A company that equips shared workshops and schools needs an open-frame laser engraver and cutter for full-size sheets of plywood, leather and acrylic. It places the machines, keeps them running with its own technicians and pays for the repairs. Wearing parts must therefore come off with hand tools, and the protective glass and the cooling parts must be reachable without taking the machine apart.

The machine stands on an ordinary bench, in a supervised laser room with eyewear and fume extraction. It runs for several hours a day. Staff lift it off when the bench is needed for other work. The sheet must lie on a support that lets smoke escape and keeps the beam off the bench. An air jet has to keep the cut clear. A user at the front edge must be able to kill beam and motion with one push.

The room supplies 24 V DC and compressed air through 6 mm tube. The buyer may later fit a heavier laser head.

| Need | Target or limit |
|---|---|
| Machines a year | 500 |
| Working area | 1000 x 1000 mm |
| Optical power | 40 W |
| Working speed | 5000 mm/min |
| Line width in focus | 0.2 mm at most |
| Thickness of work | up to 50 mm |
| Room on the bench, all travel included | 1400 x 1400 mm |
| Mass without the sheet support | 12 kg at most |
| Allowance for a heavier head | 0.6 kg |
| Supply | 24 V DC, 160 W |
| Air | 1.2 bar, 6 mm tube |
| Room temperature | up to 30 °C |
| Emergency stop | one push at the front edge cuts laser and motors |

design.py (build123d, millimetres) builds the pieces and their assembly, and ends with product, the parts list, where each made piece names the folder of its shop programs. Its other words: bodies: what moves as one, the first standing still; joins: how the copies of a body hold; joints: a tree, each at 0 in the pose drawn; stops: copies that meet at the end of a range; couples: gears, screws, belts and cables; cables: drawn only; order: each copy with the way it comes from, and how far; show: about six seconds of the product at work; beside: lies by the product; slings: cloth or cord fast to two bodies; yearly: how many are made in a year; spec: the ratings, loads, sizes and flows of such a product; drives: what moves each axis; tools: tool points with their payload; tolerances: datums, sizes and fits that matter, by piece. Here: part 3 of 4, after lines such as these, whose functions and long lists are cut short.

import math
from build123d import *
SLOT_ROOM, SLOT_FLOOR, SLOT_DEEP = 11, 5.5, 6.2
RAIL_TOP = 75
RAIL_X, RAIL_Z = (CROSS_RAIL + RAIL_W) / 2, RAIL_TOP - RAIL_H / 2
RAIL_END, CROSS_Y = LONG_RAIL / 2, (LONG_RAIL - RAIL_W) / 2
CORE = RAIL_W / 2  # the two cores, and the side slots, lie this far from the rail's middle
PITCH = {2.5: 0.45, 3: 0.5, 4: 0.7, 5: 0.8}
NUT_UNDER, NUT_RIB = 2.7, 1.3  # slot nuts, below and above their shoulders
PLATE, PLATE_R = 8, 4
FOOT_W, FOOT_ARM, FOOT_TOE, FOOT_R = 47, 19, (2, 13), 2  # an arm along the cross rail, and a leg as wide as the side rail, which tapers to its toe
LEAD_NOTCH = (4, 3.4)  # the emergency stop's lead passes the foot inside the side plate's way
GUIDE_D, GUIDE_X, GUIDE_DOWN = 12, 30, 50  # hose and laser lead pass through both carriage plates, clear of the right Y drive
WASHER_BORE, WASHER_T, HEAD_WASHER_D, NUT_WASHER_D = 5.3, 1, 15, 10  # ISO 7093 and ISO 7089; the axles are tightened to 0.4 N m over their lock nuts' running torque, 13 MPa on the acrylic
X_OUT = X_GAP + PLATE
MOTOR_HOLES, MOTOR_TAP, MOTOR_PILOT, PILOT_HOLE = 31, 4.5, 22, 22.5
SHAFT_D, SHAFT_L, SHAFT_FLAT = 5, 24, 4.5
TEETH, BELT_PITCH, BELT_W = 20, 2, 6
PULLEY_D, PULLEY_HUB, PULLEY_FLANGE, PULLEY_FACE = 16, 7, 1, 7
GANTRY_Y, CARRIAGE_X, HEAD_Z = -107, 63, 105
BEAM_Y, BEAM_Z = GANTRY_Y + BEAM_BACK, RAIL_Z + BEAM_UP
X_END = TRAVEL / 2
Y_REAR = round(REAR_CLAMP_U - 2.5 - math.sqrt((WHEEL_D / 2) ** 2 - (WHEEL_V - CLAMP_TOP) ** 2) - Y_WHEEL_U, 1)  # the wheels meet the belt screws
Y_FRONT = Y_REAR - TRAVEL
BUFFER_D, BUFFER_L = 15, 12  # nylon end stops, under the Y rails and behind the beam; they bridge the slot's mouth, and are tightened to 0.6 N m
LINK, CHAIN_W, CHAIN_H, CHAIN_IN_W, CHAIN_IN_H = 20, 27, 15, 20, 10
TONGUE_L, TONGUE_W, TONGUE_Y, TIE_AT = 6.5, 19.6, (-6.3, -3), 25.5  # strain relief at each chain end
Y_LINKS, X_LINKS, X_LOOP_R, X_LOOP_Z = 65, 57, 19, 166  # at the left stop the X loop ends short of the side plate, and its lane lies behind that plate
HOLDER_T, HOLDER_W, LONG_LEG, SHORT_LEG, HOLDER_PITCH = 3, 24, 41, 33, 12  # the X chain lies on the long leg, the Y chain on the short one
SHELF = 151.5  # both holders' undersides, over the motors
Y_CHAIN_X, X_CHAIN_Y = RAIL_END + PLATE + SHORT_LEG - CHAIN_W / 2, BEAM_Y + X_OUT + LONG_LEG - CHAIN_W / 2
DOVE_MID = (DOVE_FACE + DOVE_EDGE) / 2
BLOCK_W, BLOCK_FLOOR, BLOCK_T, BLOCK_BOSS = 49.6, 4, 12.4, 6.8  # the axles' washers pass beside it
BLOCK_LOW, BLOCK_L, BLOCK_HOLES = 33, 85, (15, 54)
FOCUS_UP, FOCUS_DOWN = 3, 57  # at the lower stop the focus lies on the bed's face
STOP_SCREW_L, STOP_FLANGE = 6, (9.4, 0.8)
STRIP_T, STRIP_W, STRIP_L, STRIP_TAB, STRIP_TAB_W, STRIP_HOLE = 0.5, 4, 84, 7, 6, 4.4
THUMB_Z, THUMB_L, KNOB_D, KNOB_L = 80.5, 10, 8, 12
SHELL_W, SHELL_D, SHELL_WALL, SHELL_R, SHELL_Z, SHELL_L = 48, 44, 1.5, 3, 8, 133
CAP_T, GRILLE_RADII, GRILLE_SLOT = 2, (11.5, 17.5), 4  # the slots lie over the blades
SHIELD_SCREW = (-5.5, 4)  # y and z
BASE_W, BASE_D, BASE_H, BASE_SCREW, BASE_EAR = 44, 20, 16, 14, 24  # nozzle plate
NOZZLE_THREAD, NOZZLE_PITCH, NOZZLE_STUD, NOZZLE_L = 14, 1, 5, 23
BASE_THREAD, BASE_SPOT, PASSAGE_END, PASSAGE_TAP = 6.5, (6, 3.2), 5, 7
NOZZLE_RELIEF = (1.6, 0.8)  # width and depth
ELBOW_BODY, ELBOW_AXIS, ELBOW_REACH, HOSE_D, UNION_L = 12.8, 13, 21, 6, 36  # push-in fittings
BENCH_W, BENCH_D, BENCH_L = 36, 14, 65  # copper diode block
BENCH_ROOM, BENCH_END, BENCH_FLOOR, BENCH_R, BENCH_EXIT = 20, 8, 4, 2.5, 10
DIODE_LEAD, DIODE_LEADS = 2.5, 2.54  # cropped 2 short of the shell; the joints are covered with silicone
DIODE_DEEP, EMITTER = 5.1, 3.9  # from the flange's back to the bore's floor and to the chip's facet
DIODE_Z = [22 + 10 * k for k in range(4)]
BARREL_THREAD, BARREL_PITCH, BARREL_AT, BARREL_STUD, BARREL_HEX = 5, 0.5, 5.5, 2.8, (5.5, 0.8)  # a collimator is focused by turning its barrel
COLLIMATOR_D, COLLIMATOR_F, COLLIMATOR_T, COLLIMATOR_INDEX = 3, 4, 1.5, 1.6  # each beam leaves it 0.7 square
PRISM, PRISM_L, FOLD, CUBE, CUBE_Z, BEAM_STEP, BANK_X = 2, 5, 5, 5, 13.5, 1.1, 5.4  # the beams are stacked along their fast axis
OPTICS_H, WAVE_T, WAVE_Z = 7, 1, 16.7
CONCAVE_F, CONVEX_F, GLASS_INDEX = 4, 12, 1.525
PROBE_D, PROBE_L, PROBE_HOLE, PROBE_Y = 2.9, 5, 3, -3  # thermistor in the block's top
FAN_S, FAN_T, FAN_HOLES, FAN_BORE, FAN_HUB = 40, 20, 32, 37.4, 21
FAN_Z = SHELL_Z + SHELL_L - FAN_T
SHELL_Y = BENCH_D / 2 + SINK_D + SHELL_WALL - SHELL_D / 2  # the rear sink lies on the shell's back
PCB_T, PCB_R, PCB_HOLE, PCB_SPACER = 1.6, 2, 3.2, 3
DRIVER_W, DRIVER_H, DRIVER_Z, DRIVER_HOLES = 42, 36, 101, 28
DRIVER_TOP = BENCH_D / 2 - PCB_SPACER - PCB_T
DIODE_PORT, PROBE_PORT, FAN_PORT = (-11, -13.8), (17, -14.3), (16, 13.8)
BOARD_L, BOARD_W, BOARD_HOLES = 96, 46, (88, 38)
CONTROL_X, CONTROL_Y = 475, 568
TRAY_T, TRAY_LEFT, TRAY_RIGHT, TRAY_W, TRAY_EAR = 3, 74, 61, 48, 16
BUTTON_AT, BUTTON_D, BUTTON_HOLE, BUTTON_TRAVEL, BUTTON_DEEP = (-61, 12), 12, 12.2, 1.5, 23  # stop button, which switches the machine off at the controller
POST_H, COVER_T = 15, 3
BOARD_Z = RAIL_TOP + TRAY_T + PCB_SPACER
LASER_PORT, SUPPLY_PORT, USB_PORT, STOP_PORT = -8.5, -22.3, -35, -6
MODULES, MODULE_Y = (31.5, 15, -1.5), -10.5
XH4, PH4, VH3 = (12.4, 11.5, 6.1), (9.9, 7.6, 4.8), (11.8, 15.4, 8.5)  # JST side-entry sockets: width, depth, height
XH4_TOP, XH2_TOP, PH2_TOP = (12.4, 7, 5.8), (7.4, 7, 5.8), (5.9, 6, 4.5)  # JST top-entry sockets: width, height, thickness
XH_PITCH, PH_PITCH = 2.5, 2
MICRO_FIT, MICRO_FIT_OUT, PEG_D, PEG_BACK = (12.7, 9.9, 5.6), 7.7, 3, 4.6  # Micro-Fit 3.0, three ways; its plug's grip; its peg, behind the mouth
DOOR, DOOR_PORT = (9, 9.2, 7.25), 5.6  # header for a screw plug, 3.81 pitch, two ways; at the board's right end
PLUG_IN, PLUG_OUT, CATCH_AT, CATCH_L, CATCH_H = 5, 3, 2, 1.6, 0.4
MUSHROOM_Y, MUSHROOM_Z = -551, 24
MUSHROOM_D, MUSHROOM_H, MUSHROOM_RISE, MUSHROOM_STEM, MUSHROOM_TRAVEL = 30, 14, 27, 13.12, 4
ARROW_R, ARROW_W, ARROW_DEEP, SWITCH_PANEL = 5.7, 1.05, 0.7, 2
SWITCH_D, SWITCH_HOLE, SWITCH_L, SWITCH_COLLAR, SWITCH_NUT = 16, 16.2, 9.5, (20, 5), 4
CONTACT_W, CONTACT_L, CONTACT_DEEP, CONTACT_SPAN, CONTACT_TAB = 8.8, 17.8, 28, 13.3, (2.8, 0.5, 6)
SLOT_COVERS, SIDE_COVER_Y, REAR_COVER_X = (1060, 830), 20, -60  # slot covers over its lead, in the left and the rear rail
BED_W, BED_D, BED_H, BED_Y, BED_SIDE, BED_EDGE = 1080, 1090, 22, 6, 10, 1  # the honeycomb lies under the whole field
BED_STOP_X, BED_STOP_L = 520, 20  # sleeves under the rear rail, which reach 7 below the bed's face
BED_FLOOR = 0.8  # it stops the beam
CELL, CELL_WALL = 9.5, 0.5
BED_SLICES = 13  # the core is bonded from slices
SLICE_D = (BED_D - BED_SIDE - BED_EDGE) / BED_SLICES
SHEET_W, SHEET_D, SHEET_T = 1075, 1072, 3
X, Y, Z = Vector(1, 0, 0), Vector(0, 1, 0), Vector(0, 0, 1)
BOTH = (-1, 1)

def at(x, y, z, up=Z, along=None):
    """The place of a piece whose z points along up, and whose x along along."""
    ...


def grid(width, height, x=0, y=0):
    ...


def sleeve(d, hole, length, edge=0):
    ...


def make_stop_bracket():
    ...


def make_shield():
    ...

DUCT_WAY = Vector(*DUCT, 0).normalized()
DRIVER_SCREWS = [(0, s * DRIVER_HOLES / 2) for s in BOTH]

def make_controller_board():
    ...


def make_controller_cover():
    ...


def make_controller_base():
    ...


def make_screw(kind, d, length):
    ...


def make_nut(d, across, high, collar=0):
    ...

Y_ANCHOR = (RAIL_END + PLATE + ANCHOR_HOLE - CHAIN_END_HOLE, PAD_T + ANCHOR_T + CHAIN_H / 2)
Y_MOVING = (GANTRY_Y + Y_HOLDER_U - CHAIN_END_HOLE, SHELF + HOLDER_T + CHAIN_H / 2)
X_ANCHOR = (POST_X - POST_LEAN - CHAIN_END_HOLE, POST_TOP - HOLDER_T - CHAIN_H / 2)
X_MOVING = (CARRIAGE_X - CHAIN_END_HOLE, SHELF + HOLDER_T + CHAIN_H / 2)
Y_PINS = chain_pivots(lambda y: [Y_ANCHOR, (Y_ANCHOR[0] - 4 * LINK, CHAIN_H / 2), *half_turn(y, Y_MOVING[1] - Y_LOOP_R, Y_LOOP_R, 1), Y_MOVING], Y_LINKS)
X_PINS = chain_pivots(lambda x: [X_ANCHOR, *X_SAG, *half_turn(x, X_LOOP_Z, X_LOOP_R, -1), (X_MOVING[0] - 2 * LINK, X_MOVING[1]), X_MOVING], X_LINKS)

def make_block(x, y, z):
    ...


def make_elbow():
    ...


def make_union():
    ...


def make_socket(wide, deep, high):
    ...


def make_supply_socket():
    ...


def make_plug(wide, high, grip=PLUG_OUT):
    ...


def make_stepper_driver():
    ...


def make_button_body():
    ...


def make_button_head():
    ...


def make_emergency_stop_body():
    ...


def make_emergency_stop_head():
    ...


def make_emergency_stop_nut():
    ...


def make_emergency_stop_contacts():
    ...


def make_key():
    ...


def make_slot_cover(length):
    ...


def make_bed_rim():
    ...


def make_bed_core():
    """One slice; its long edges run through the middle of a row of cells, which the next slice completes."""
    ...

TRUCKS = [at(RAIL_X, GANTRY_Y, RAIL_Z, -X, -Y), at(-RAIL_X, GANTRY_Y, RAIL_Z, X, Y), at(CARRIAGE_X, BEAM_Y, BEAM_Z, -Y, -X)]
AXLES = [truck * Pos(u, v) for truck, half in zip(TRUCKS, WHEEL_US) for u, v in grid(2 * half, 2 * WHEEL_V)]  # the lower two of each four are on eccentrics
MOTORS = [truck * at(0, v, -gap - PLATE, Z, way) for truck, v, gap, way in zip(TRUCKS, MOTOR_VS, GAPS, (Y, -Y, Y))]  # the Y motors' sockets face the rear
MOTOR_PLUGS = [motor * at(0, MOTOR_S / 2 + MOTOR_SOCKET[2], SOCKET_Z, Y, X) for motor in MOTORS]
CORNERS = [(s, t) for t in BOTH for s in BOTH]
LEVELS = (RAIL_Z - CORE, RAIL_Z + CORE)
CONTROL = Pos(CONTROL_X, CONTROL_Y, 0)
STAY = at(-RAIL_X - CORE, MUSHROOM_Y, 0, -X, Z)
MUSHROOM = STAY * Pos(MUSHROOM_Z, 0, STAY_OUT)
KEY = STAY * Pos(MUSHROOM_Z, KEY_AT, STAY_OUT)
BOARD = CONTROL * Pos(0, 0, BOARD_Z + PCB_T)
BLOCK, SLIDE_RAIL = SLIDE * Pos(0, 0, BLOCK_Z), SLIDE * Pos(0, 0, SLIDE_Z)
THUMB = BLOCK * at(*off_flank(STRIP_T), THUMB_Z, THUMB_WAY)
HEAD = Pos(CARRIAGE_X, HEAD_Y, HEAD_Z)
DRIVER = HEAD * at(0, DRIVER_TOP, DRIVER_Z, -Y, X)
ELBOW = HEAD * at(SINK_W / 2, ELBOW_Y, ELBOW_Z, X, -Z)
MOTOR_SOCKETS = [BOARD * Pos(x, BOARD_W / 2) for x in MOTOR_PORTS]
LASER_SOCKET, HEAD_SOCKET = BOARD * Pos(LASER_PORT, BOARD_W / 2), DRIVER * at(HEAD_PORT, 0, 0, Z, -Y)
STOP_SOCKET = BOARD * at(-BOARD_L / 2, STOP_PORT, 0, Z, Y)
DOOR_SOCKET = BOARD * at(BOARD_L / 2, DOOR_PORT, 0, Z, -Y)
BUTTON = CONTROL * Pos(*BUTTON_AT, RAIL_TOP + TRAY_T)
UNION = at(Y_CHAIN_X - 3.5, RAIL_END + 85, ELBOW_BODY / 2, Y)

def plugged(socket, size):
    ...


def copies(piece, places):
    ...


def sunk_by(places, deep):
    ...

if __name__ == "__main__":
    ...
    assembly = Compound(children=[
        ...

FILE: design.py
        *copies(make_screw("button", 3, 30), [HEAD * Pos(x, y, FAN_Z + FAN_T + CAP_T) for x, y in grid(FAN_HOLES, FAN_HOLES)]),  # Fan screw
        ELBOW * make_elbow(),  # Air elbow-1
        HEAD * Pos(0, SHELL_Y, SHELL_Z) * make_shield(),  # Shield-1
        *copies(make_screw("button", 3, 6), [HEAD * at(s * SHELL_W / 2, *SHIELD_SCREW, s * X) for s in BOTH]),  # Shield screw
        UNION * make_union(),  # Air union-1

        CONTROL * Pos(0, 0, RAIL_TOP) * make_controller_base(),  # Controller base-1
        CONTROL * Pos(0, 0, BOARD_Z) * make_controller_board(),  # Controller board-1
        BOARD * Pos(0, 0, POST_H) * make_controller_cover(),  # Controller cover-1
        *copies(sleeve(6, PCB_HOLE, PCB_SPACER), sunk_by([BOARD * Pos(x, y) for x, y in grid(*BOARD_HOLES)] + [DRIVER * Pos(x, y) for x, y in DRIVER_SCREWS], PCB_T + PCB_SPACER)),  # Board spacer
        *copies(make_screw("sunk", 3, 12), [CONTROL * at(x, y, RAIL_TOP, -Z) for x, y in grid(*BOARD_HOLES)]),  # Board screw
        *copies(make_nut(3, 5.5, POST_H), [BOARD * Pos(x, y) for x, y in grid(*BOARD_HOLES)]),  # Cover post
        *copies(make_screw("button", 3, 8), [BOARD * Pos(x, y, POST_H + COVER_T) for x, y in grid(*BOARD_HOLES)]),  # Cover screw
        *copies(make_stepper_driver(), [BOARD * Pos(x, MODULE_Y) for x in MODULES]),  # Stepper driver
        *copies(make_socket(*XH4), MOTOR_SOCKETS),  # Motor socket
        *copies(make_plug(XH4[0], XH4[2]), [plugged(s, XH4) for s in MOTOR_SOCKETS]),  # Motor lead plug
        LASER_SOCKET * make_socket(*VH3),  # Laser socket-1
        plugged(LASER_SOCKET, VH3) * make_plug(VH3[0], VH3[2]),  # Laser plug-1
        BOARD * Pos(SUPPLY_PORT, BOARD_W / 2) * make_supply_socket(),  # Supply socket-1
        DOOR_SOCKET * make_socket(*DOOR),  # Door socket-1
        STOP_SOCKET * make_socket(*PH4),  # Stop socket-1
        plugged(STOP_SOCKET, PH4) * make_plug(PH4[0], PH4[2]),  # Stop plug-1
        BUTTON * make_button_body(),  # Stop button body-1
        BUTTON * make_button_head(),  # Stop button head-1
        BUTTON * at(0, 0, -TRAY_T, -Z, Y) * make_nut(BUTTON_D, 14, 3),  # Stop button nut-1
        STAY * make_stop_bracket(),  # Stop bracket-1
        MUSHROOM * make_emergency_stop_body(),  # Emergency stop body-1
        MUSHROOM * make_emergency_stop_head(),  # Emergency stop head-1
        MUSHROOM * Pos(0, 0, SWITCH_PANEL - HOLDER_T) * make_emergency_stop_nut(),  # Emergency stop nut-1
        MUSHROOM * make_emergency_stop_contacts(),  # Emergency stop contacts-1
        KEY * make_button_body(),  # Key switch body-1
        KEY * make_key(),  # Key-1
        KEY * at(0, 0, -HOLDER_T, -Z, Y) * make_nut(BUTTON_D, 14, 3),  # Key switch nut-1
        at(-RAIL_X - CORE, SIDE_COVER_Y, LEVELS[0], Y, Z) * make_slot_cover(SLOT_COVERS[0]),  # Side slot cover-1
        at(REAR_COVER_X, RAIL_END, LEVELS[0], X, Z) * make_slot_cover(SLOT_COVERS[1]),  # Rear slot cover-1

        Pos(0, BED_Y) * make_bed_rim(),  # Bed rim-1

        *copies(make_bed_core(), [Pos(0, BED_Y - BED_D / 2 + BED_EDGE + (k + 0.5) * SLICE_D, BED_FLOOR) for k in range(BED_SLICES)]),  # Bed honeycomb
        Pos((SHEET_W - BED_W) / 2, BED_Y + (BED_D - SHEET_D) / 2, BED_H) * make_block(SHEET_W, SHEET_D, SHEET_T),  # Work sheet-1
    ])

# ---------------------------------------------------------------- product


def named(piece, *numbers):
    return [f"{piece}-{n}" for n in numbers]


def numbered(piece, first, last):
    return named(piece, *range(first, last + 1))


def point(place, x=0, y=0, z=0):
    return [round(v, 3) for v in (place * Pos(x, y, z)).position]


def way(place, x=0, y=0, z=1):
    return [round(b - a, 3) for a, b in zip(point(place), point(place, x, y, z))]


def made(piece, material, finish, **more):
    return {piece: {"folder": piece.lower().replace(" ", "_"), "material": material, "finish": finish, **more}}


def bought(piece, name, material, finish, grams, **more):
    return {piece: {"bought": name, "material": material, "finish": finish, "grams": grams, **more}}


def standard(piece, name, finish="zinc steel"):
    return {piece: {"bought": name, "finish": finish}}


def thread(d, start, end, male=False, pitch=None):
    return {"male": male, "d": d, "pitch": pitch or PITCH[d], "from": list(start), "to": list(end)}


ALUMINIUM, EXTRUDED, BLACK, ACRYLIC = "aluminium 6061-T6", "aluminium 6063-T6", "black anodised", "black plastic"
MOTOR = "two-phase stepper motor NEMA 17, 42 x 48, 2 A, 0.59 N m, with socket"
BELT = "timing belt round-tooth 2 mm, 6 wide, open, cut to length"
# The diodes leave 57 W. The fan drives 3.4 l/s through 0.055 m2 of fins, 2.6 W/K: in a room at 25 C the block runs at 51 C and the cans at 55 C
FAN = "high-speed axial fan 40 x 40 x 20, 24 V 3.6 W, 25 m3/h, 300 Pa"
STOP_BUTTON = "panel push button 12 mm, latching, normally closed, raised, 2 A"
EMERGENCY_STOP = "emergency stop button 16 mm, 30 mm head, twist release, 2 NC"
KEY_SWITCH = "key switch 12 mm, on-off, key comes out only when off, 1 A"
COLLIMATOR = f"aspheric collimating lens {COLLIMATOR_D} mm, f {COLLIMATOR_F}, in a barrel M{BARREL_THREAD} x {BARREL_PITCH}"
BED = f"honeycomb cutting bed {BED_W} x {BED_D} x {BED_H}, {CELL} mm cells, with aluminium floor"
SLOT_THREAD = [thread(5, (0, 0, NUT_RIB), (0, 0, -NUT_UNDER))]

PIECES = {
    **made("Long rail", EXTRUDED, BLACK),
    **made("Cross rail", EXTRUDED, BLACK),
    **made("Corner bracket", "aluminium A380", "aluminium"),
    **made("Foot", "acrylic", ACRYLIC),
    **made("Side plate", "acrylic", ACRYLIC),
    **made("Rear plate", "acrylic", ACRYLIC),
    **made("Front plate", "acrylic", ACRYLIC),
    **made("Wheel", "acetal (POM)", "black plastic"),
    **made("Short spacer", ALUMINIUM, "aluminium"),
    **made("Long spacer", ALUMINIUM, "aluminium"),
    **made("Short eccentric", "free-cutting steel 11SMnPb30", "nickel"),
    **made("Long eccentric", "free-cutting steel 11SMnPb30", "nickel"),
    **made("Chain anchor", "steel DC01", "black paint"),
    **made("Chain holder", "steel DC01", "black paint"),
    **made("Chain post", "steel DC01", "black paint"),
    **made("Stop bracket", "steel DC01", "yellow paint"),
    **made("Pad", "rubber", "black rubber"),
    **made("Slide block", EXTRUDED, BLACK),
    **made("Slide rail", EXTRUDED, "aluminium"),
    **made("Locking strip", "stainless steel 304", "stainless steel", flexible=True),
    **made("Diode block", "copper", "copper", threads=[thread(BARREL_THREAD, (s * BENCH_ROOM / 2, 0, z), (s * (BENCH_W / 2 - DIODE_DEEP), 0, z), pitch=BARREL_PITCH) for s in BOTH for z in DIODE_Z]),
    **made("Optics frame", "stainless steel 304", "stainless steel"),
    **made("Diode clamp", "stainless steel 304", "stainless steel"),
    **made("Front heat sink", EXTRUDED, BLACK),
    **made("Rear heat sink", EXTRUDED, BLACK),
    **made("Nozzle plate", ALUMINIUM, BLACK, threads=[thread(NOZZLE_THREAD, (0, 0, 0), (0, 0, BASE_THREAD), pitch=NOZZLE_PITCH)]),
    **made("Nozzle", "brass C360", "brass", threads=[thread(NOZZLE_THREAD, (0, 0, NOZZLE_STUD), (0, 0, NOZZLE_RELIEF[0]), True, NOZZLE_PITCH)]),
    **made("Head shell", EXTRUDED, BLACK),
    **made("Head cap", "aluminium 5052-H32", BLACK),
    **made("Shield", "acrylic", "#7d1024 plastic"),
    **made("Driver board", "FR4", "green plastic"),
    **made("Controller board", "FR4", "black plastic"),
    **made("Controller base", "acetal (POM)", "black plastic"),
    **made("Controller cover", "acrylic", "clear"),

    **standard("Slot screw", "ISO4762 M5x8"),
    **standard("Foot screw", "ISO4762 M5x12"),
    **standard("End screw", "ISO4762 M5x20"),
    **standard("Belt screw", "ISO4026 M5x6", "blackened steel"),
    **standard("Y wheel screw", "ISO7045 M5x35"),
    **standard("X wheel screw", "ISO7045 M5x55"),
    **standard("Washer", "ISO7089 M5"),
    **standard("End stop screw", "ISO4762 M5x16"),
    **standard("Bed stop screw", "ISO4762 M5x25"),
    **standard("Motor screw", "ISO4762 M3x12"),
    **standard("Pulley screw", "ISO4026 M3x5", "blackened steel"),
    **standard("Post screw", "ISO4762 M5x8"),
    **standard("Holder screw", "ISO7380 M4x16"),
    **standard("Chain screw", "ISO7380 M4x8"),
    **standard("Nut", "ISO4032 M4"),
    **standard("Block screw", "ISO10642 M4x16"),
    **standard("Strip screw", "ISO7045 M2.5x4"),
    **standard("Head screw", "ISO7045 M3x12"),
    **standard("Clamp screw", "ISO7380 M3x5"),
    **standard("Sink screw", "ISO4762 M3x8"),
    **standard("Duct plug", "ISO4026 M4x4"),
    **standard("Passage plug", "ISO4026 M3x3"),
    **standard("Nozzle plate screw", "ISO4762 M3x20"),
    **standard("Driver screw", "ISO7045 M3x12"),
    **standard("Fan screw", "ISO7380 M3x30", "blackened steel"),
    **standard("Fan nut", "ISO10511 M3"),
    **standard("Shield screw", "ISO7380 M3x6", "blackened steel"),
    **standard("Board screw", "ISO10642 M3x12"),
    **standard("Cover screw", "ISO7380 M3x8"),
    **standard("Bearing outer", "BEARING 625", "steel"),
    **standard("Bearing inner", "BEARING 625", "steel"),
    **standard("Air seal", "ORING 3x1", "black rubber"),
    **standard("Window seal", "ORING 10x1.5", "black rubber"),
    **bought("Slide nut", "sliding T-slot nut for profile, slot 6, M5", "steel", "zinc steel", 2, threads=SLOT_THREAD),
    **bought("T-nut", "hammer-head T-slot nut for profile, slot 6, M5", "steel", "zinc steel", 1, threads=SLOT_THREAD),
    **bought("Lock nut", "nylon-insert lock nut DIN 985 M5", "steel", "zinc steel", 1.2, threads=[thread(5, (0, 0, 0), (0, 0, 5))]),
    **bought("Shim", "shim ring 5 x 8.5 x 1", "steel", "steel", 0.3),
    **bought("Large washer", "large or penny washer ISO7093 M5, 15 x 1, zinc steel", "mild steel", "zinc steel", 1.2),
    **bought("Side slot cover", f"snap-in slot cover strip, slot 6, {SLOT_COVERS[0]} long", "PP", "black plastic", 10, flexible=True),
    **bought("Rear slot cover", f"snap-in slot cover strip, slot 6, {SLOT_COVERS[1]} long", "PP", "black plastic", 8, flexible=True),
    **bought("Cable bush", "snap-in cable grommet bush for an 8 mm hole in an 8 mm plate", "PA6", "black plastic", 0.4),
    **bought("Cable tie", "cable tie 2.5 x 100, nylon, 80 N", "PA66", "black plastic", 0.3, flexible=True),
    **bought("Board spacer", "spacer sleeve 3.2 x 6 x 3", "PA6", "white plastic", 0.1),
    **bought("End stop", f"spacer sleeve {WASHER_BORE} x {BUFFER_D} x {BUFFER_L}", "PA6", "black plastic", 2.1),
    **bought("Bed stop", f"spacer sleeve {WASHER_BORE} x {BUFFER_D} x {BED_STOP_L}", "PA6", "black plastic", 3.5),
    **bought("Cover post", "hexagon standoff M3 x 15, 5.5 across flats, brass", "brass", "brass", 2.5, threads=[thread(3, (0, 0, 0), (0, 0, POST_H))]),
    **bought("Stop screw", "flanged button head screw ISO 7380-2, M4 x 6", "steel", "zinc steel", 1.3, threads=[thread(4, (0, 0, 0), (0, 0, -STOP_SCREW_L), True)]),
    **bought("Thumb screw", "knurled thumb screw M3 x 10, slim head 8 x 12", "stainless steel 303", "stainless steel", 5, threads=[thread(3, (0, 0, THUMB_L), (0, 0, 0), True)]),

    **bought("Motor caps", MOTOR, "die-cast aluminium", "aluminium", 55, threads=[thread(3, (x, y, 0), (x, y, -MOTOR_TAP)) for x, y in grid(MOTOR_HOLES, MOTOR_HOLES)]),
    **bought("Motor stator", MOTOR, "laminated steel", "black paint", 170),
    **bought("Motor coils", MOTOR, "copper", "copper", 48),
    **bought("Motor bearings", MOTOR, "bearing steel", "steel", 10),
    **bought("Motor rotor", MOTOR, "steel", "ground steel", 107),
    **bought("Pulley", "timing pulley GT2, 20 teeth, 6 mm belt, bore 5", "aluminium 6061", "aluminium", 6, threads=[thread(3, v * SHAFT_D / 2 + Z * PULLEY_HUB / 2, v * PULLEY_D / 2 + Z * PULLEY_HUB / 2) for v in (X, Y)]),
    **bought("Right belt", BELT, "rubber", "black rubber", 8.5, flexible=True),
    **bought("Left belt", BELT, "rubber", "black rubber", 8.3, flexible=True),
    **bought("X belt", BELT, "rubber", "black rubber", 8.5, flexible=True),
    **bought("Y belt loop", BELT, "rubber", "black rubber", 1, flexible=True),
    **bought("X belt loop", BELT, "rubber", "black rubber", 0.7, flexible=True),
    **bought("Y drag chain", f"cable drag chain 10 x 20, R18, {Y_LINKS} links, with end brackets", "PA6", "black plastic", 230),
    **bought("X drag chain", f"cable drag chain 10 x 20, R18, {X_LINKS} links, with end brackets", "PA6", "black plastic", 215),

    **bought("Laser diode", "laser diode 450 nm 5.5 W, TO-5, 4.4 V 3 A, with fast-axis lens, 10 x 10 degrees", "copper", "gold", 1.2),
    **bought("Collimator", COLLIMATOR, "glass", "clear", 0.03),
    **bought("Collimator barrel", COLLIMATOR, "brass", "brass", 0.4, threads=[thread(BARREL_THREAD, (0, 0, BARREL_STUD), (0, 0, 0), True, BARREL_PITCH)]),
    **bought("Step mirror", f"knife-edge mirror 450 nm, 45 degrees, {PRISM} x {PRISM_L} x {OPTICS_H}", "glass", "chrome", 0.14),
    **bought("Fold mirror", "right-angle prism mirror 5 mm", "glass", "chrome", 0.2),
    **bought("Wave plate", "half-wave plate 450 nm, 5 x 7", "glass", "clear", 0.1),
    **bought("Beam combiner", f"polarising beam splitter 450 nm, {CUBE} x {CUBE} x {OPTICS_H}", "glass", "clear", 0.4),
    **bought("Concave lens", f"plano-concave cylindrical lens 6 x 8, f -{CONCAVE_F}", "glass", "clear", 0.2),
    **bought("Convex lens", f"plano-convex cylindrical lens 6 x 8, f {CONVEX_F}", "glass", "clear", 0.25),
    **bought("Thermistor", "NTC thermistor 100 k, B 3950, potted, with leads", "epoxy", "black plastic", 0.2),
    **bought("Focus lens", "plano-convex lens 12 mm, f 40", "glass", "clear", 0.6),
    **bought("Window", "protective window 12.7 x 1", "glass", "clear", 0.3),
    **bought("Fan frame", FAN, "PBT-GF30", "black plastic", 20),
    **bought("Fan rotor", FAN, "PBT-GF30", "dark grey plastic", 15),
    **bought("Air elbow", "push-in elbow M5, 6 mm tube, swivelling, 10 bar", "brass", "nickel", 12, threads=[thread(5, (0, 0, 0), (0, 0, -4), True)]),
    **bought("Air union", "push-in union, 6 mm tube, 10 bar", "PBT-GF30", "black plastic", 5),

    **bought("Stepper driver", "stepper driver module DRV8825, 24 V 2.2 A, with heat sink", "FR4", "#5a2d8c plastic", 3),
    **bought("Motor socket", "socket JST XH, 4 ways, 3 A", "PA6", "white plastic", 0.5),
    **bought("Motor lead plug", "plug JST XH, 4 ways, 3 A", "PA6", "white plastic", 0.4),
    **bought("Motor plug", "plug JST PH, 6 ways, 2 A", "PA6", "white plastic", 0.4),
    **bought("Laser socket", "socket JST VH, 3 ways, 10 A", "PA6", "white plastic", 1.2),
    **bought("Laser plug", "plug JST VH, 3 ways, 10 A", "PA6", "white plastic", 1),
    **bought("Supply socket", "DC power inlet socket XT30, 24 V 15 A", "PA6", "yellow plastic", 1.2),
    **bought("Head socket", "socket Micro-Fit 3.0, 3 ways, 8.5 A", "PA6", "black plastic", 0.8),
    **bought("Head plug", "plug Micro-Fit 3.0, 3 ways, 8.5 A", "PA6", "black plastic", 0.8),
    **bought("Diode socket", "socket JST XH, top entry, 4 ways, 3 A", "PA6", "white plastic", 0.4),
    **bought("Diode plug", "plug JST XH, 4 ways, 3 A", "PA6", "white plastic", 0.4),
    **bought("Thermistor socket", "socket JST PH, top entry, 2 ways, 2 A", "PA6", "white plastic", 0.15),
    **bought("Thermistor plug", "plug JST PH, 2 ways, 2 A", "PA6", "white plastic", 0.1),
    **bought("Fan socket", "socket JST XH, top entry, 2 ways, 3 A", "PA6", "white plastic", 0.3),
    **bought("Fan plug", "plug JST XH, 2 ways, 3 A", "PA6", "white plastic", 0.2),
    **bought("Door socket", "pluggable terminal block 3.81 mm, 2 ways, 8 A, header with screw plug", "PA6", "green plastic", 1),
    **bought("Stop socket", "socket JST PH, 4 ways, 2 A", "PA6", "white plastic", 0.3),
    **bought("Stop plug", "plug JST PH, 4 ways, 2 A", "PA6", "white plastic", 0.2),
    **bought("Stop button body", STOP_BUTTON, "stainless steel 304", "stainless steel", 7, threads=[thread(BUTTON_D, (0, 0, 0), (0, 0, -12), True, 0.75)]),
    **bought("Stop button head", STOP_BUTTON, "PA6", "black plastic", 1),
    **bought("Stop button nut", "panel nut M12 x 0.75", "brass", "nickel", 1.5, threads=[thread(BUTTON_D, (0, 0, 0), (0, 0, 3), False, 0.75)]),
    **bought("Emergency stop body", EMERGENCY_STOP, "PA6", "black plastic", 5, threads=[thread(SWITCH_D, (0, 0, -0.5), (0, 0, -SWITCH_L), True, 1)]),
    **bought("Emergency stop head", EMERGENCY_STOP, "PA6", "red plastic", 6),
    **bought("Emergency stop nut", EMERGENCY_STOP, "PA6", "grey plastic", 1.5, threads=[thread(SWITCH_D, (0, 0, -SWITCH_PANEL), (0, 0, -SWITCH_PANEL - SWITCH_NUT), False, 1)]),
    **bought("Emergency stop contacts", EMERGENCY_STOP, "PA6", "grey plastic", 5),
    **bought("Key switch body", KEY_SWITCH, "brass", "nickel", 12, threads=[thread(BUTTON_D, (0, 0, 0), (0, 0, -12), True, 0.75)]),
    **bought("Key", KEY_SWITCH, "brass", "nickel", 7),
    **bought("Key switch nut", "panel nut M12 x 0.75", "brass", "nickel", 1.5, threads=[thread(BUTTON_D, (0, 0, 0), (0, 0, 3), False, 0.75)]),

    **bought("Bed rim", BED, "aluminium 6063-T6", "aluminium", 3500),
    **bought("Bed honeycomb", BED, "aluminium 3003-H14", "black paint", 1500 / BED_SLICES),
    **bought("Work sheet", "birch plywood sheet 3 mm, painted", "birch plywood", "#1a82b8 paint", 2220, prop=True),
}

MOTOR_PARTS = ("Motor caps", "Motor stator", "Motor coils", "Motor bearings")
OPTICS = numbered("Step mirror", 1, 8) + ["Fold mirror-1", "Wave plate-1", "Beam combiner-1", "Concave lens-1", "Convex lens-1"]
HEAD_LEADS = ("Head", "Diode", "Thermistor", "Fan")
HEAD_SOCKETS = [f"{lead} socket-1" for lead in HEAD_LEADS]
AXES = ("y", "y", "x")  # the joint that each truck runs on
CARRIERS = ("gantry", "gantry", "carriage")
BELTS, LOOPS = ("Right belt-1", "Left belt-1", "X belt-1"), ("Y belt loop-1", "Y belt loop-2", "X belt loop-1")
HONEYCOMB = numbered("Bed honeycomb", 1, BED_SLICES)


def truck_copies(k):
    """What rides with the plate of truck k, 1 to 3."""
    return [f"{part}-{k}" for part in (*MOTOR_PARTS, "Motor plug")] + [LOOPS[k - 1]] + numbered("Bearing inner", 8 * k - 7, 8 * k) + [name for part in ("Motor screw", "Shim", "Large washer", "Lock nut") for name in numbered(part, 4 * k - 3, 4 * k)]


BODIES = {
    "frame": numbered("Cross rail", 1, 2),
    "gantry": ["Long rail-3", "X belt-1", "Chain post-1", "Post screw-1", *numbered("Side plate", 1, 2), *numbered("Cable bush", 1, 2), *numbered("End screw", 9, 12), *named("T-nut", 5, 6, 9, 12), "End stop-3", "End stop screw-3", *numbered("Belt screw", 5, 6), *truck_copies(1), *truck_copies(2), *numbered("Short spacer", 1, 4), *numbered("Short eccentric", 1, 4), *numbered("Y wheel screw", 1, 8), "Chain holder-1", *numbered("Holder screw", 3, 4), *numbered("Chain screw", 3, 6), *named("Nut", 3, 4, 9, 10, 11, 12), "Y drag chain-1", "X drag chain-1", *numbered("Cable tie", 2, 3)],
    "carriage": ["Rear plate-1", "Front plate-1", *truck_copies(3), *numbered("Long spacer", 1, 6), *numbered("Long eccentric", 1, 2), *numbered("X wheel screw", 1, 4), *numbered("Washer", 1, 4), "Chain holder-2", *numbered("Holder screw", 5, 6), *numbered("Chain screw", 7, 8), *named("Nut", 5, 6, 13, 14, 15, 16, 17, 18), "Slide block-1", *numbered("Block screw", 1, 4), "Locking strip-1", "Strip screw-1", "Cable tie-4"],
    "thumb screw": ["Thumb screw-1"],
    "head": ["Slide rail-1", *numbered("Stop screw", 1, 4), *numbered("Head screw", 1, 3), "Diode block-1", *numbered("Laser diode", 1, 8), *numbered("Diode clamp", 1, 2), *numbered("Clamp screw", 1, 4), *numbered("Collimator", 1, 8), *numbered("Collimator barrel", 1, 8), "Optics frame-1", *OPTICS, "Thermistor-1", "Front heat sink-1", "Rear heat sink-1", *numbered("Sink screw", 1, 8), "Duct plug-1", "Nozzle plate-1", "Air seal-1", "Passage plug-1", *numbered("Nozzle plate screw", 1, 2), "Focus lens-1", "Window-1", "Window seal-1", "Nozzle-1", "Driver board-1", *numbered("Driver screw", 1, 2), *numbered("Board spacer", 5, 6), *HEAD_SOCKETS, *[f"{lead} plug-1" for lead in HEAD_LEADS], *numbered("Fan nut", 1, 2), "Fan frame-1", "Head shell-1", "Head cap-1", *numbered("Fan screw", 1, 4), "Air elbow-1", "Shield-1", *numbered("Shield screw", 1, 2)],
    "fan": ["Fan rotor-1"],
    "emergency stop": ["Emergency stop head-1"],
    "stop button": ["Stop button head-1"],
    "key": ["Key-1"],
    **{f"rotor {k}": [f"Motor rotor-{k}", f"Pulley-{k}", *numbered("Pulley screw", 2 * k - 1, 2 * k)] for k in (1, 2, 3)},
    **{f"wheel {n}": [f"Wheel-{n}", *numbered("Bearing outer", 2 * n - 1, 2 * n)] for n in range(1, 13)},
}

JOINS = [
    *[[f"Bearing outer-{n}", f"Wheel-{(n + 1) // 2}", "press"] for n in range(1, 25)],
    *[[name, "Diode block-1", "press"] for name in numbered("Laser diode", 1, 8)],  # the clamps keep them in when hot
    *[[name, "Diode block-1", "glue"] for name in ("Optics frame-1", *OPTICS, "Thermistor-1")],
    *[[f"Collimator-{n}", f"Collimator barrel-{n}", "glue"] for n in range(1, 9)],  # as sold
    ["Focus lens-1", "Nozzle plate-1", "glue"],
    ["Passage plug-1", "Nozzle plate-1", "glue"],  # both plugs are set in thread sealant
    ["Duct plug-1", "Rear heat sink-1", "glue"],
    *[[name, "Controller board-1", "solder"] for name in (*numbered("Stepper driver", 1, 3), *numbered("Motor socket", 1, 3), "Laser socket-1", "Supply socket-1", "Stop socket-1", "Door socket-1")],
    *[[name, "Driver board-1", "solder"] for name in HEAD_SOCKETS],
    *[[f"{lead} plug-1", f"{lead} socket-1", "snap"] for lead in (*HEAD_LEADS, "Laser", "Stop")],
    *[[f"{plug}-{n}", f"{socket}-{n}", "snap"] for plug, socket in (("Motor plug", "Motor caps"), ("Motor lead plug", "Motor socket")) for n in (1, 2, 3)],
    ["Side slot cover-1", "Long rail-2", "snap"],
    ["Rear slot cover-1", "Cross rail-2", "snap"],
    ["Cable bush-1", "Side plate-2", "snap"],
    ["Cable bush-2", "Side plate-1", "snap"],
    *[[f"Cable tie-{n}", f"{axis} drag chain-1", "tie"] for n, axis in enumerate("YYXX", 1)],
    ["Pad-1", "Chain anchor-1", "glue"],
    *[["Work sheet-1", name, "rests"] for name in HONEYCOMB],
]

Y_RANGE, X_RANGE = [round(y - GANTRY_Y, 1) for y in (Y_FRONT, Y_REAR)], [s * X_END - CARRIAGE_X for s in BOTH]

JOINTS = [
    {"name": "y", "type": "slide", "on": "frame", "moves": "gantry", "at": [0, GANTRY_Y, RAIL_Z], "axis": [0, 1, 0], "range": Y_RANGE},
    {"name": "x", "type": "slide", "on": "gantry", "moves": "carriage", "at": point(TRUCKS[2]), "axis": [1, 0, 0], "range": X_RANGE},
    {"name": "lock", "type": "screw", "on": "carriage", "moves": "thumb screw", "at": point(THUMB), "axis": way(THUMB), "pitch": PITCH[3], "range": [0, 360 * (BLOCK_BOSS - STRIP_T) / PITCH[3]], "comes_out": True},
    {"name": "focus", "type": "slide", "on": "carriage", "moves": "head", "at": point(BLOCK, 0, DOVE_MID, BLOCK_L / 2), "axis": [0, 0, 1], "range": [-FOCUS_DOWN, FOCUS_UP], "after": {"lock": 360}, "holds_by": ["Locking strip-1", "Slide rail-1"]},
    {"name": "fan", "type": "hinge", "on": "head", "moves": "fan", "at": point(HEAD, z=FAN_Z), "axis": [0, 0, 1]},
    {"name": "emergency", "type": "slide", "on": "frame", "moves": "emergency stop", "at": point(MUSHROOM), "axis": way(MUSHROOM, z=-1), "range": [0, MUSHROOM_TRAVEL]},
    {"name": "stop", "type": "slide", "on": "frame", "moves": "stop button", "at": point(BUTTON), "axis": [0, 0, -1], "range": [0, BUTTON_TRAVEL]},
    {"name": "key", "type": "hinge", "on": "frame", "moves": "key", "at": point(KEY), "axis": way(KEY), "range": [0, 90]},
    *[{"name": f"rotor {k + 1}", "type": "hinge", "on": CARRIERS[k], "moves": f"rotor {k + 1}", "at": point(motor), "axis": way(motor)} for k, motor in enumerate(MOTORS)],
    *[{"name": f"wheel {n + 1}", "type": "hinge", "on": CARRIERS[n // 4], "moves": f"wheel {n + 1}", "at": point(axle), "axis": way(axle)} for n, axle in enumerate(AXLES)],
]

STOPS = [
    {"joint": "y", "at": Y_RANGE[0], "between": ["Wheel-2", "End stop-2"]},
    {"joint": "y", "at": Y_RANGE[1], "between": ["Wheel-3", "Belt screw-1"]},
    {"joint": "x", "at": X_RANGE[0], "between": ["Rear plate-1", "End stop-3"]},
    {"joint": "x", "at": X_RANGE[1], "between": ["Rear plate-1", "Chain post-1"]},
    {"joint": "focus", "at": -FOCUS_DOWN, "between": ["Stop screw-3", "Slide block-1"]},
    {"joint": "focus", "at": FOCUS_UP, "between": ["Stop screw-1", "Slide block-1"]},
]

TURN = 360 / (TEETH * BELT_PITCH)  # degrees of a motor for a millimetre
COUPLES = [
    *[{"follows": f"rotor {k + 1}", "drive": AXES[k], "ratio": sense * TURN, "between": [f"Pulley-{k + 1}", LOOPS[k]]} for k, sense in enumerate((-1, 1, -1))],
    *[{"follows": f"wheel {n + 1}", "drive": AXES[n // 4], "between": [f"Wheel-{n + 1}", f"Long rail-{n // 4 + 1}"], "friction": True} for n in range(12)],
]


def stretch(body, r, *corners):
    """A cable's points and directions along straight legs, with bends of radius r at the corners."""
    corners = [Vector(*p) for p in corners]
    legs = [(b - a).normalized() for a, b in zip(corners, corners[1:])]
    points = [(corners[0], legs[0])]
    for corner, before, after in zip(corners[1:], legs, legs[1:]):
        turn = math.radians(before.get_angle(after))
        reach, inward = r * math.tan(turn / 2), (after - before).normalized()
        points += [(corner - before * reach, before), (corner + inward * r * (1 / math.cos(turn / 2) - 1), (before + after).normalized()), (corner + after * reach, after)]
    return [[body, [round(v, 2) for v in p], [round(v, 3) for v in d]] for p, d in points + [(corners[-1], legs[-1])]]


def in_chain(pins, place, fixed, moving):
    """The same through a drag chain; place(u, z) is a point of the cable's lane."""
    points, loop = [], pins.index(min(pins))
    for k, (a, b, c) in enumerate(zip(pins, pins[1:], pins[2:])):
        a, b, c = (Vector(*place(*p)) for p in (a, b, c))
        if k % 4 == 3 or (b - a).get_angle(c - b) > 2:
            points.append([moving if k > loop and abs(b.Z - pins[-1][1]) < LINK else fixed, [round(v, 2) for v in (a + b * 14 + c) / 16], [round(v, 3) for v in (c - a).normalized()]])
    return points


def cable(d, finish, *stretches):
    return {"d": d, "finish": finish, "through": [p for points in stretches for p in points]}


LEAD_D, LASER_LEAD_D, WIRE_D = 3, 3.6, 1.2
LEAD_R, LASER_R, HOSE_R, WIRE_R = 10, 11, 19, 4
Y_LANES = {"far": Y_CHAIN_X - 8.2, "air": Y_CHAIN_X - 3.5, "laser": Y_CHAIN_X + 1.5, "x": Y_CHAIN_X + 5, "near": Y_CHAIN_X + 8.2}
X_LANES = {"air": X_CHAIN_Y - 5.5, "laser": X_CHAIN_Y, "x": X_CHAIN_Y + 4.5}
GUIDE_LANES = {"air": (2, 1), "laser": (-2.3, -1.6)}  # x and z from the middle of the plates' holes


def y_chain(lane):
    return in_chain(Y_PINS, lambda y, z: (Y_LANES[lane], y, z), "frame", "gantry")


def x_chain(lane):
    return in_chain(X_PINS, lambda x, z: (x, X_LANES[lane], z), "gantry", "carriage")


def from_controller(lane, plug, r, behind):
    x, y, z = point(plug, z=PLUG_OUT)
    return stretch("frame", r, (x, y, z), (x, y + behind, z), (Y_LANES[lane], y + behind, RAIL_Z), (Y_LANES[lane], y + behind, Y_ANCHOR[1]), (Y_LANES[lane], *Y_ANCHOR)) + y_chain(lane)


def chain_to_chain(lane, r, past):
    x, y = Y_LANES[lane], X_LANES[lane]
    return stretch("gantry", r, (x, *Y_MOVING), (x, Y_MOVING[0] + past, Y_MOVING[1]), (RAIL_END + PLATE + 5, y, X_ANCHOR[1]), (X_ANCHOR[0], y, X_ANCHOR[1])) + x_chain(lane)


def under_beam(lane, r):
    """From the X chain's end over the motor, and forward through both carriage plates."""
    y, z = X_LANES[lane], X_MOVING[1]
    x, low = CARRIAGE_X + GUIDE_X + GUIDE_LANES[lane][0], BEAM_Z - GUIDE_DOWN + GUIDE_LANES[lane][1]
    return stretch("carriage", r, (X_MOVING[0], y, z), (x, y, z), (x, y, low), (x, BEAM_Y - X_OUT - 1, low))


def on_head(*corners):
    return stretch("head", WIRE_R, *[point(HEAD, *p) for p in corners])


def contact(port, size, off):
    """Where a wire leaves a plug on the driver board, in the head's coordinates."""
    return port[0] + off, DRIVER_TOP - size[1] - PLUG_OUT, DRIVER_Z + port[1]


def bank(s):
    """Four diodes in series: from the plug down through the cans, and back to the plug."""
    x, low, top = s * (BENCH_W / 2 + DIODE_LEAD - 0.2), BASE_H + DIODE_Z[0] - DIODE_LEADS / 2, DRIVER_Z + DIODE_PORT[1] + 2 * WIRE_R

    def from_plug(off, out):
        u, y, z = contact(DIODE_PORT, XH4_TOP, off * XH_PITCH)
        return (u, y, z), (u, y - out, z), (x, y - out, top)

    links = [on_head((x, 0, BASE_H + a + DIODE_LEADS / 2), (x, 0, BASE_H + b - DIODE_LEADS / 2)) for a, b in zip(DIODE_Z, DIODE_Z[1:])]
    high = BASE_H + DIODE_Z[-1] + DIODE_LEADS / 2
    feed = on_head(*from_plug(s - 0.5, 9), (x, -4.1, top), (x, -4.1, high), (x, 0, high))
    back = on_head(*from_plug(s + 0.5, 7), (x, -5.6, top), (x, -5.6, low), (x, 0, low))
    return [cable(WIRE_D, "red plastic", points) for points in (feed, *links)] + [cable(WIRE_D, "black plastic", back)]


def probe_wire(s):
    (u, y, z), x, top = contact(PROBE_PORT, PH2_TOP, s * PH_PITCH / 2), -s * 0.7, BASE_H + BENCH_L
    out = y - WIRE_R - 1 - s * 0.7
    return cable(WIRE_D, "white plastic", on_head((x, PROBE_Y, top), (x, PROBE_Y, z), (x + 4, out, z), (u, out, z), (u, y, z)))


def fan_wire(s, finish):
    """A loop hangs before the board, so that cap and fan lift out far enough to pull the plug."""
    u, y, z = contact(FAN_PORT, XH2_TOP, s * XH_PITCH / 2)
    out, x, rim, low = y - WIRE_R - 0.5, u - 10, 1 - FAN_S / 2, DRIVER_Z - 3
    return cable(WIRE_D, finish, on_head((u, y, z), (u, out, z), (u, out, low), (x, rim, low), (x, rim, FAN_Z)))


def stop_leads():
    """Four cores from the mushroom along the lower outside slots to the controller; one goes by way of the key switch and the stop button."""
    side, z, deep = -RAIL_X - CORE, LEVELS[0], SLOT_DEEP - LEAD_D / 2 - 0.3
    front, behind, out, notch = 4 - RAIL_END, RAIL_END + PLATE + 9, side - LEAD_R, side + LEAD_NOTCH[1] / 2
    pins = [point(plugged(STOP_SOCKET, PH4), (1.5 - k) * PH_PITCH, 0, PLUG_OUT) for k in range(4)]
    first, second = [point(BUTTON, s * 2.5, 0, -BUTTON_DEEP) for s in (1, -1)]
    turn, under = CONTROL_X - TRAY_LEFT - 8, first[2] - 6
    start, end = (side + 2, front, MUSHROOM_Z), (turn - 12, first[1], z)
    lead = stretch(
        "frame", LEAD_R, start, (out, front, MUSHROOM_Z), (out, front, z), (side + deep, front + 25, z), (side + deep, RAIL_END - 16, z), (notch, RAIL_END - 4, z),
        (notch, behind + 1, z), (side + FOOT_W, behind + 1, z), (side + FOOT_W + 30, RAIL_END - deep, z), (turn - 36, RAIL_END - deep, z), (turn - 20, first[1], z), end,
    )
    tabs = [point(MUSHROOM, x, y, -CONTACT_DEEP - CONTACT_TAB[2]) for x, y in grid(CONTACT_W, CONTACT_SPAN)]
    cores = [(start, (x + 6, front - 1, h), (x + 6, y, h), (x, y, h)) for x, y, h in tabs[:3]]
    x, y, h = tabs[3]
    (u, v, low), (_, _, high) = [point(KEY, s * 2.5, 0, -BUTTON_DEEP) for s in BOTH]
    cores += [(start, (x + 6, front - 1, low), (x + 6, y, low), (u + 6, v, low), (u, v, low)), ((u, v, high), (u + 6, v, high), (x + 8, y, h), (x, y, h))]
    cores += [(end, (turn - k * PH_PITCH, *end[1:]), (turn - k * PH_PITCH, end[1], h), (turn - k * PH_PITCH, y, h), (x, y, h)) for k, (x, y, h) in enumerate(pins[1:])]
    cores += [(end, (*second[:2], under), second), (pins[0], (turn + 3, *pins[0][1:]), (turn + 3, end[1] - 2, pins[0][2]), (turn + 3, end[1] - 2, z), (*first[:2], z), first)]
    return [cable(LEAD_D, "black rubber", lead), *[cable(WIRE_D, "black plastic", stretch("frame", WIRE_R, *core)) for core in cores]]


NEAR, FAR, X_PLUG = [point(plug, z=PLUG_OUT) for plug in MOTOR_PLUGS]
HEAD_PLUG, HOSE_END = point(plugged(HEAD_SOCKET, MICRO_FIT), z=MICRO_FIT_OUT), point(ELBOW, ELBOW_REACH - 15, 0, ELBOW_AXIS)
BEHIND_PLUG = NEAR[1] + LEAD_R + 2

# Rails:
#   24 V, 10 A: a desk adapter, which stands apart, into the controller's XT30 socket and a 10 A fuse
#   stop loop, 24 V 51 mA: from a 0.2 A fuse through the door socket, the stop button, the key switch and the emergency stop's first contact
#   24 V switched, 7 A at most: behind a P-channel switch that only the end of the stop loop holds on; any of the four cuts motors, laser and fan
#   5 V, 50 mA: a 78M05 fed from the end of the stop loop through the stop's second contact, for the ATmega328P and the USB bridge;
#     without it the stepper drivers sleep and the laser has no PWM, even if the P-channel switch has failed closed. It restarts idle
# Loads:
#   right and left Y motor, X motor, set to 1.7 A peak (1.2 A rms) for the motors' 2 A plugs: one DRV8825 module each, XH socket, four twisted wires
#     of 0.2 mm2 through the Y chain; the X lead goes on through the X chain, the left one through the beam before its contacts go into the plug
#   laser head, 24 V 4.5 A: VH socket (24 V, ground, PWM), three twisted wires of 0.5 mm2 through both chains to the driver board's Micro-Fit socket
#   two banks of four diodes, 2.8 A and 17.4 V each, 41 W of light in all: one constant-off-time channel each on the driver board, XH socket, four wires
#   thermistor in the diode block: PH socket; from 60 C, or with its lead open, the driver board shuts both banks until it is switched off and on
#   fan, 24 V 0.15 A: XH socket on the driver board, two wires
#   emergency stop, 51 mA and 50 mA, key switch and stop button: PH socket, four cores in the slots of the left and the rear rail
#   the room's door contact, 51 mA: two-way screw plug, wired on site; with the socket empty the machine stays off
# There are no brakes, encoders or limit switches. Air, 30 l/min at most: 6 mm hose from the union of the pump, which stands apart, through both chains to the elbow.
CABLES = [
    cable(LEAD_D, "black rubber", from_controller("near", plugged(MOTOR_SOCKETS[0], XH4), LEAD_R, 24), stretch("gantry", LEAD_R, (Y_LANES["near"], *Y_MOVING), (Y_LANES["near"], BEHIND_PLUG, Y_MOVING[1]), (NEAR[0], BEHIND_PLUG, NEAR[2]), NEAR)),
    cable(LEAD_D, "black rubber", from_controller("far", plugged(MOTOR_SOCKETS[1], XH4), LEAD_R, 29), stretch("gantry", LEAD_R, (Y_LANES["far"], *Y_MOVING), (Y_LANES["far"], Y_MOVING[0] + TIE_AT + 4, Y_MOVING[1]), (Y_LANES["far"], BEAM_Y, BEAM_Z), (-Y_CHAIN_X, BEAM_Y, BEAM_Z), (FAR[0], BEHIND_PLUG, SHELF), (FAR[0], BEHIND_PLUG, FAR[2]), FAR)),
    cable(LEAD_D, "black rubber", from_controller("x", plugged(MOTOR_SOCKETS[2], XH4), LEAD_R, 34), chain_to_chain("x", LEAD_R, 56), stretch("carriage", LEAD_R, (X_MOVING[0], X_LANES["x"], X_MOVING[1]), (X_PLUG[0] + 14, X_LANES["x"], X_MOVING[1]), (X_PLUG[0] + 14, *X_PLUG[1:]), X_PLUG)),
    cable(LASER_LEAD_D, "black rubber", from_controller("laser", plugged(LASER_SOCKET, VH3), LASER_R, 39), chain_to_chain("laser", LASER_R, 51), under_beam("laser", LASER_R), stretch("head", LASER_R, (HEAD_PLUG[0] + 8, HEAD_PLUG[1], HEAD_PLUG[2] - 20), (HEAD_PLUG[0] + 18, *HEAD_PLUG[1:]), HEAD_PLUG)),
    cable(HOSE_D, "black rubber", stretch("frame", HOSE_R, point(UNION, z=15), point(UNION, z=-12), (Y_LANES["air"], Y_ANCHOR[0] + 36, Y_ANCHOR[1]), (Y_LANES["air"], *Y_ANCHOR)), y_chain("air"), chain_to_chain("air", HOSE_R, 46), under_beam("air", HOSE_R), stretch("head", HOSE_R, (*HOSE_END[:2], HOSE_END[2] - 16), HOSE_END)),
    *bank(-1), *bank(1), probe_wire(-1), probe_wire(1), fan_wire(-1, "red plastic"), fan_wire(1, "black plastic"), *stop_leads(),
]


def put(names, direction=None, travel=30, **more):
    step = {"put": [names] if isinstance(names, str) else list(names), **more}
    return step if direction is None else {**step, "from": [round(v, 3) for v in direction], "travel": travel}


def group(name, *steps):
    return {"group": name, "steps": list(steps)}

def wheel_steps(n):
    out = Vector(way(AXLES[n - 1]))
    rings = lambda k: [f"Bearing outer-{k}", f"Bearing inner-{k}"]
    return group(f"wheel {n}", put(f"Wheel-{n}"), put(rings(2 * n - 1), -out, 12), put(f"Shim-{n}", out, 12), put(rings(2 * n), out, 12))


def motor_steps(k):
    """The motor with its pulley comes through the plate's pilot hole."""
    motor, out = MOTORS[k - 1], Vector(way(MOTORS[k - 1]))
    return [
        group(f"motor {k}", put([f"{part}-{k}" for part in (*MOTOR_PARTS, "Motor rotor")]), put(f"Pulley-{k}", out), put(f"Pulley screw-{2 * k - 1}", way(motor, 1, 0, 0), 10), put(f"Pulley screw-{2 * k}", way(motor, 0, 1, 0), 10)),
        put(f"@motor {k}", -out, 40),
        put(numbered("Motor screw", 4 * k - 3, 4 * k), out),
    ]


def wheels_on(k):
    return [step for n in range(4 * k - 3, 4 * k + 1) for step in (wheel_steps(n), put(f"@wheel {n}", way(TRUCKS[k - 1]), 50))]


def y_truck_steps(k):
    out = Vector(way(TRUCKS[k - 1]))
    return group(
        f"truck {k}", put(f"Side plate-{k}"), *motor_steps(k),
        put(numbered("Short eccentric", 2 * k - 1, 2 * k), out), put(numbered("Large washer", 4 * k - 3, 4 * k), -out), put(numbered("Y wheel screw", 4 * k - 3, 4 * k), -out, 40), put(numbered("Short spacer", 2 * k - 1, 2 * k), out),
        *wheels_on(k), put(numbered("Lock nut", 4 * k - 3, 4 * k), out),
    )


def corner_steps(c):
    """Corner c, 0 to 3: its two brackets, each screwed to both rails."""
    s, t = CORNERS[c]
    return [put(f"Corner bracket-{2 * c + 1}", (-s, -t, 0), 40), put(f"Corner bracket-{2 * c + 2}", (-s, -t, 0), 40), put(numbered("Slot screw", 2 * c + 1, 2 * c + 2), -t * Y), put(numbered("Slot screw", 2 * c + 9, 2 * c + 10), -s * X)]


X_TRUCK = group(
    "carriage", put("Rear plate-1"), *motor_steps(3),
    put("Chain holder-2", Y), put(numbered("Holder screw", 5, 6), -Y), put(numbered("Nut", 5, 6), Y, 15),
    put(numbered("Long eccentric", 1, 2), -Y), put(numbered("Large washer", 9, 10), Y, 70), put(numbered("Large washer", 11, 12), -Z, 60), put(numbered("X wheel screw", 1, 4), Y, 70), put(numbered("Long spacer", 1, 2), -Y, 50),
    *wheels_on(3), put(numbered("Long spacer", 3, 6), -Y),
    group(
        "front plate", put("Slide block-1"), put("Locking strip-1", -Z, 90), put("Strip screw-1", -Z), put("Thumb screw-1", way(THUMB)),
        put("Front plate-1", Y), put(numbered("Block screw", 1, 4), -Y), put(numbered("Nut", 15, 18), Y),
    ),
    put("@front plate", -Y), put(numbered("Washer", 1, 4), -Y), put(numbered("Lock nut", 9, 12), -Y),
)

LASER_HEAD = group(
    "head", put("Diode block-1"),
    put(numbered("Laser diode", 1, 4), -X), put(numbered("Laser diode", 5, 8), X),  # on thermal paste, their stripes square to the pocket's floor
    put("Diode clamp-1", -X), put(numbered("Clamp screw", 1, 2), -X), put("Diode clamp-2", X), put(numbered("Clamp screw", 3, 4), X),
    # The sinks go on with thermal paste; the rear one stands with the block on a flat plate while it is screwed tight: the air seal needs their ends flush
    put("Thermistor-1", Z), put("Rear heat sink-1", Y), put(numbered("Sink screw", 5, 8), Y), put("Duct plug-1", Z), put("Optics frame-1", -Y),
    # One diode at a time is lit just over its threshold: its barrel is focused and locked with varnish, and its mirror is aimed and bonded
    *[put([f"Collimator barrel-{n}", f"Collimator-{n}"], path=[[6 if n < 5 else -6, 0, 0], [0, -30, 0]]) for n in range(1, 9)],
    put("Beam combiner-1", -Y), put("Fold mirror-1", -Y), put("Wave plate-1", -Y), put(["Concave lens-1", "Convex lens-1"], -Y), put(numbered("Step mirror", 1, 8), -Y),
    put("Front heat sink-1", -Y), put(numbered("Sink screw", 1, 4), -Y),
    group("nozzle plate", put("Nozzle plate-1"), put("Focus lens-1", Z), put("Passage plug-1", DUCT_WAY), put("Air seal-1", Z)),
    put("@nozzle plate", -Z), put(numbered("Nozzle plate screw", 1, 2), -Z), put("Window-1", -Z), put("Window seal-1", -Z), put("Nozzle-1", -Z),
    group("driver", put("Driver board-1"), put(HEAD_SOCKETS, -Y)),
    put(numbered("Board spacer", 5, 6), -Y), put("@driver", -Y), put(numbered("Driver screw", 1, 2), -Y), put(["Diode plug-1", "Thermistor plug-1"], -Y, 10),
    put("Head shell-1", Z, 140), put("Slide rail-1", Y), put(numbered("Head screw", 1, 3), Y),
    # Fan and cap are one unit, which two screws and a plug free for cleaning, with the head on the machine
    group("fan", put(["Fan frame-1", "Fan rotor-1"]), put("Head cap-1", Z), put(numbered("Fan screw", 1, 2), Z, 40), put(numbered("Fan nut", 1, 2), -Z, 15)),
    put("Fan plug-1", path=[[0, -7, 0], [0, 0, 40]]), put("@fan", Z, 40), put(numbered("Fan screw", 3, 4), Z, 40),
    put("Air elbow-1", X), put("Shield-1", -Z, 40), put("Shield screw-1", -X), put("Shield screw-2", X), put(numbered("Stop screw", 3, 4), Z),
)

CONTROLLER = group(
    "controller", put("Controller base-1"), put(["Stop button body-1", "Stop button head-1"], Z), put("Stop button nut-1", -Z),
    put(numbered("Board screw", 1, 4), -Z), put(numbered("Board spacer", 1, 4), Z),
    group("controller board", put("Controller board-1"), put([*numbered("Stepper driver", 1, 3), *numbered("Motor socket", 1, 3), "Laser socket-1", "Supply socket-1", "Stop socket-1", "Door socket-1"], Z)),
    put("@controller board", Z), put(numbered("Cover post", 1, 4), Z), put("Stop plug-1", -X, 8), put("Controller cover-1", Z), put(numbered("Cover screw", 1, 4), Z),
)

MACHINE = group(
    "machine",
    group("front rail", put("Cross rail-1"), put(named("Slide nut", 1, 2, 17), -X, 40), put(named("Slide nut", 3, 4, 18), X, 40)),
    group(
        "rear rail", put("Cross rail-2"), put([*named("Slide nut", 5, 6, 19), "T-nut-15"], -X, 40), put("T-nut-7", X, 140), put([*named("Slide nut", 7, 8, 20), *named("T-nut", 8, 16)], X, 40),
        put(numbered("Bed stop", 1, 2), -Z), put(numbered("Bed stop screw", 1, 2), -Z),
    ),
    put("Long rail-1"), put(named("Slide nut", 11, 12), -Y, 50), put(named("Slide nut", 15, 16), Y, 50),
    put("@front rail", -Y), put("@rear rail", Y),
    group("left rail", put("Long rail-2"), put(named("Slide nut", 9, 10), -Y, 50), put(named("Slide nut", 13, 14), Y, 50), put("Side slot cover-1", -X, 10)),  # over the stop's lead
    put("@left rail", -X),
    *[step for c in range(4) for step in corner_steps(c)],
    *[step for k in (1, 2) for step in (y_truck_steps(k), put(f"@truck {k}", -Y, 520), put([BELTS[k - 1], LOOPS[k - 1]], in_place="threaded"))],
    put(named("T-nut", 2, 3), -Y), put(named("T-nut", 1, 4), Y), put(numbered("Belt screw", 1, 4), Z),
    put(named("T-nut", 10, 11, 13, 14), -Y, 60), put(numbered("End stop", 1, 2), -Z, 10), put(numbered("End stop screw", 1, 2), -Z, 17),
    put(numbered("Foot", 1, 2), -Y, 60), put([*named("End screw", 3, 4, 5, 6), *numbered("Foot screw", 1, 2)], -Y),
    put(numbered("Foot", 3, 4), Y, 60), put([*named("End screw", 1, 2, 7, 8), *numbered("Foot screw", 3, 4)], Y),
    group("stop", put("Stop bracket-1"), put(["Emergency stop body-1", "Emergency stop head-1"], -X), put("Emergency stop nut-1", X), put("Emergency stop contacts-1", X), put(["Key switch body-1", "Key-1"], -X), put("Key switch nut-1", X)),
    put("@stop", -X), put(numbered("Slot screw", 19, 20), -X), put("Rear slot cover-1", Y, 10),
    group(
        "beam", put("Long rail-3"), X_TRUCK, put("@carriage", X, 560), put(named("T-nut", 6, 12), -X), put(named("T-nut", 5, 9), X), put("End stop-3", Y), put("End stop screw-3", Y),
        put("Chain post-1", Z), put("Post screw-1", Z, 60),
    ),
    put("@beam", Z, 150), put(numbered("End screw", 9, 10), X), put(numbered("End screw", 11, 12), -X), put("Cable bush-1", -X), put("Cable bush-2", X),
    put([BELTS[2], LOOPS[2]], in_place="threaded"), put(numbered("Belt screw", 5, 6), -Z, 15),
    LASER_HEAD, put("@head", Z, 160), put(numbered("Stop screw", 1, 2), -Z, 15),
    group("anchor", put("Chain anchor-1"), put("Pad-1", -Z)), put("@anchor", Y, 60), put(numbered("Holder screw", 1, 2), -Y, 20), put(numbered("Nut", 1, 2), Y, 15),
    put("Chain holder-1", X, 60), put(numbered("Holder screw", 3, 4), X, 20), put(numbered("Nut", 3, 4), -X, 15),
    put("Y drag chain-1", X, 80), put(numbered("Chain screw", 1, 4), Z, 20), put(numbered("Nut", 7, 10), -Z, 5),
    put("X drag chain-1", Y, 120), put(numbered("Chain screw", 5, 6), -Z, 20), put(numbered("Nut", 11, 12), Z, 10), put(numbered("Nut", 13, 14), -X), put(numbered("Chain screw", 7, 8), Z, 12),
    CONTROLLER, put("@controller", Z, 40), put(numbered("Slot screw", 17, 18), Z),
    put([*numbered("Motor lead plug", 1, 3), "Laser plug-1"], Y, 15), put(numbered("Motor plug", 1, 2), Y, 10), put(["Motor plug-3", "Head plug-1"], X, 15),
    put(numbered("Cable tie", 1, 4), in_place="tied"),
)
# The frame is built on its own and set down over the bed, which may as well be slid in under it
ORDER = [put("Bed rim-1"), *[put(name, Z) for name in HONEYCOMB], put("Work sheet-1", Z), MACHINE, put("@machine", Z, 60), put("Air union-1", Z)]
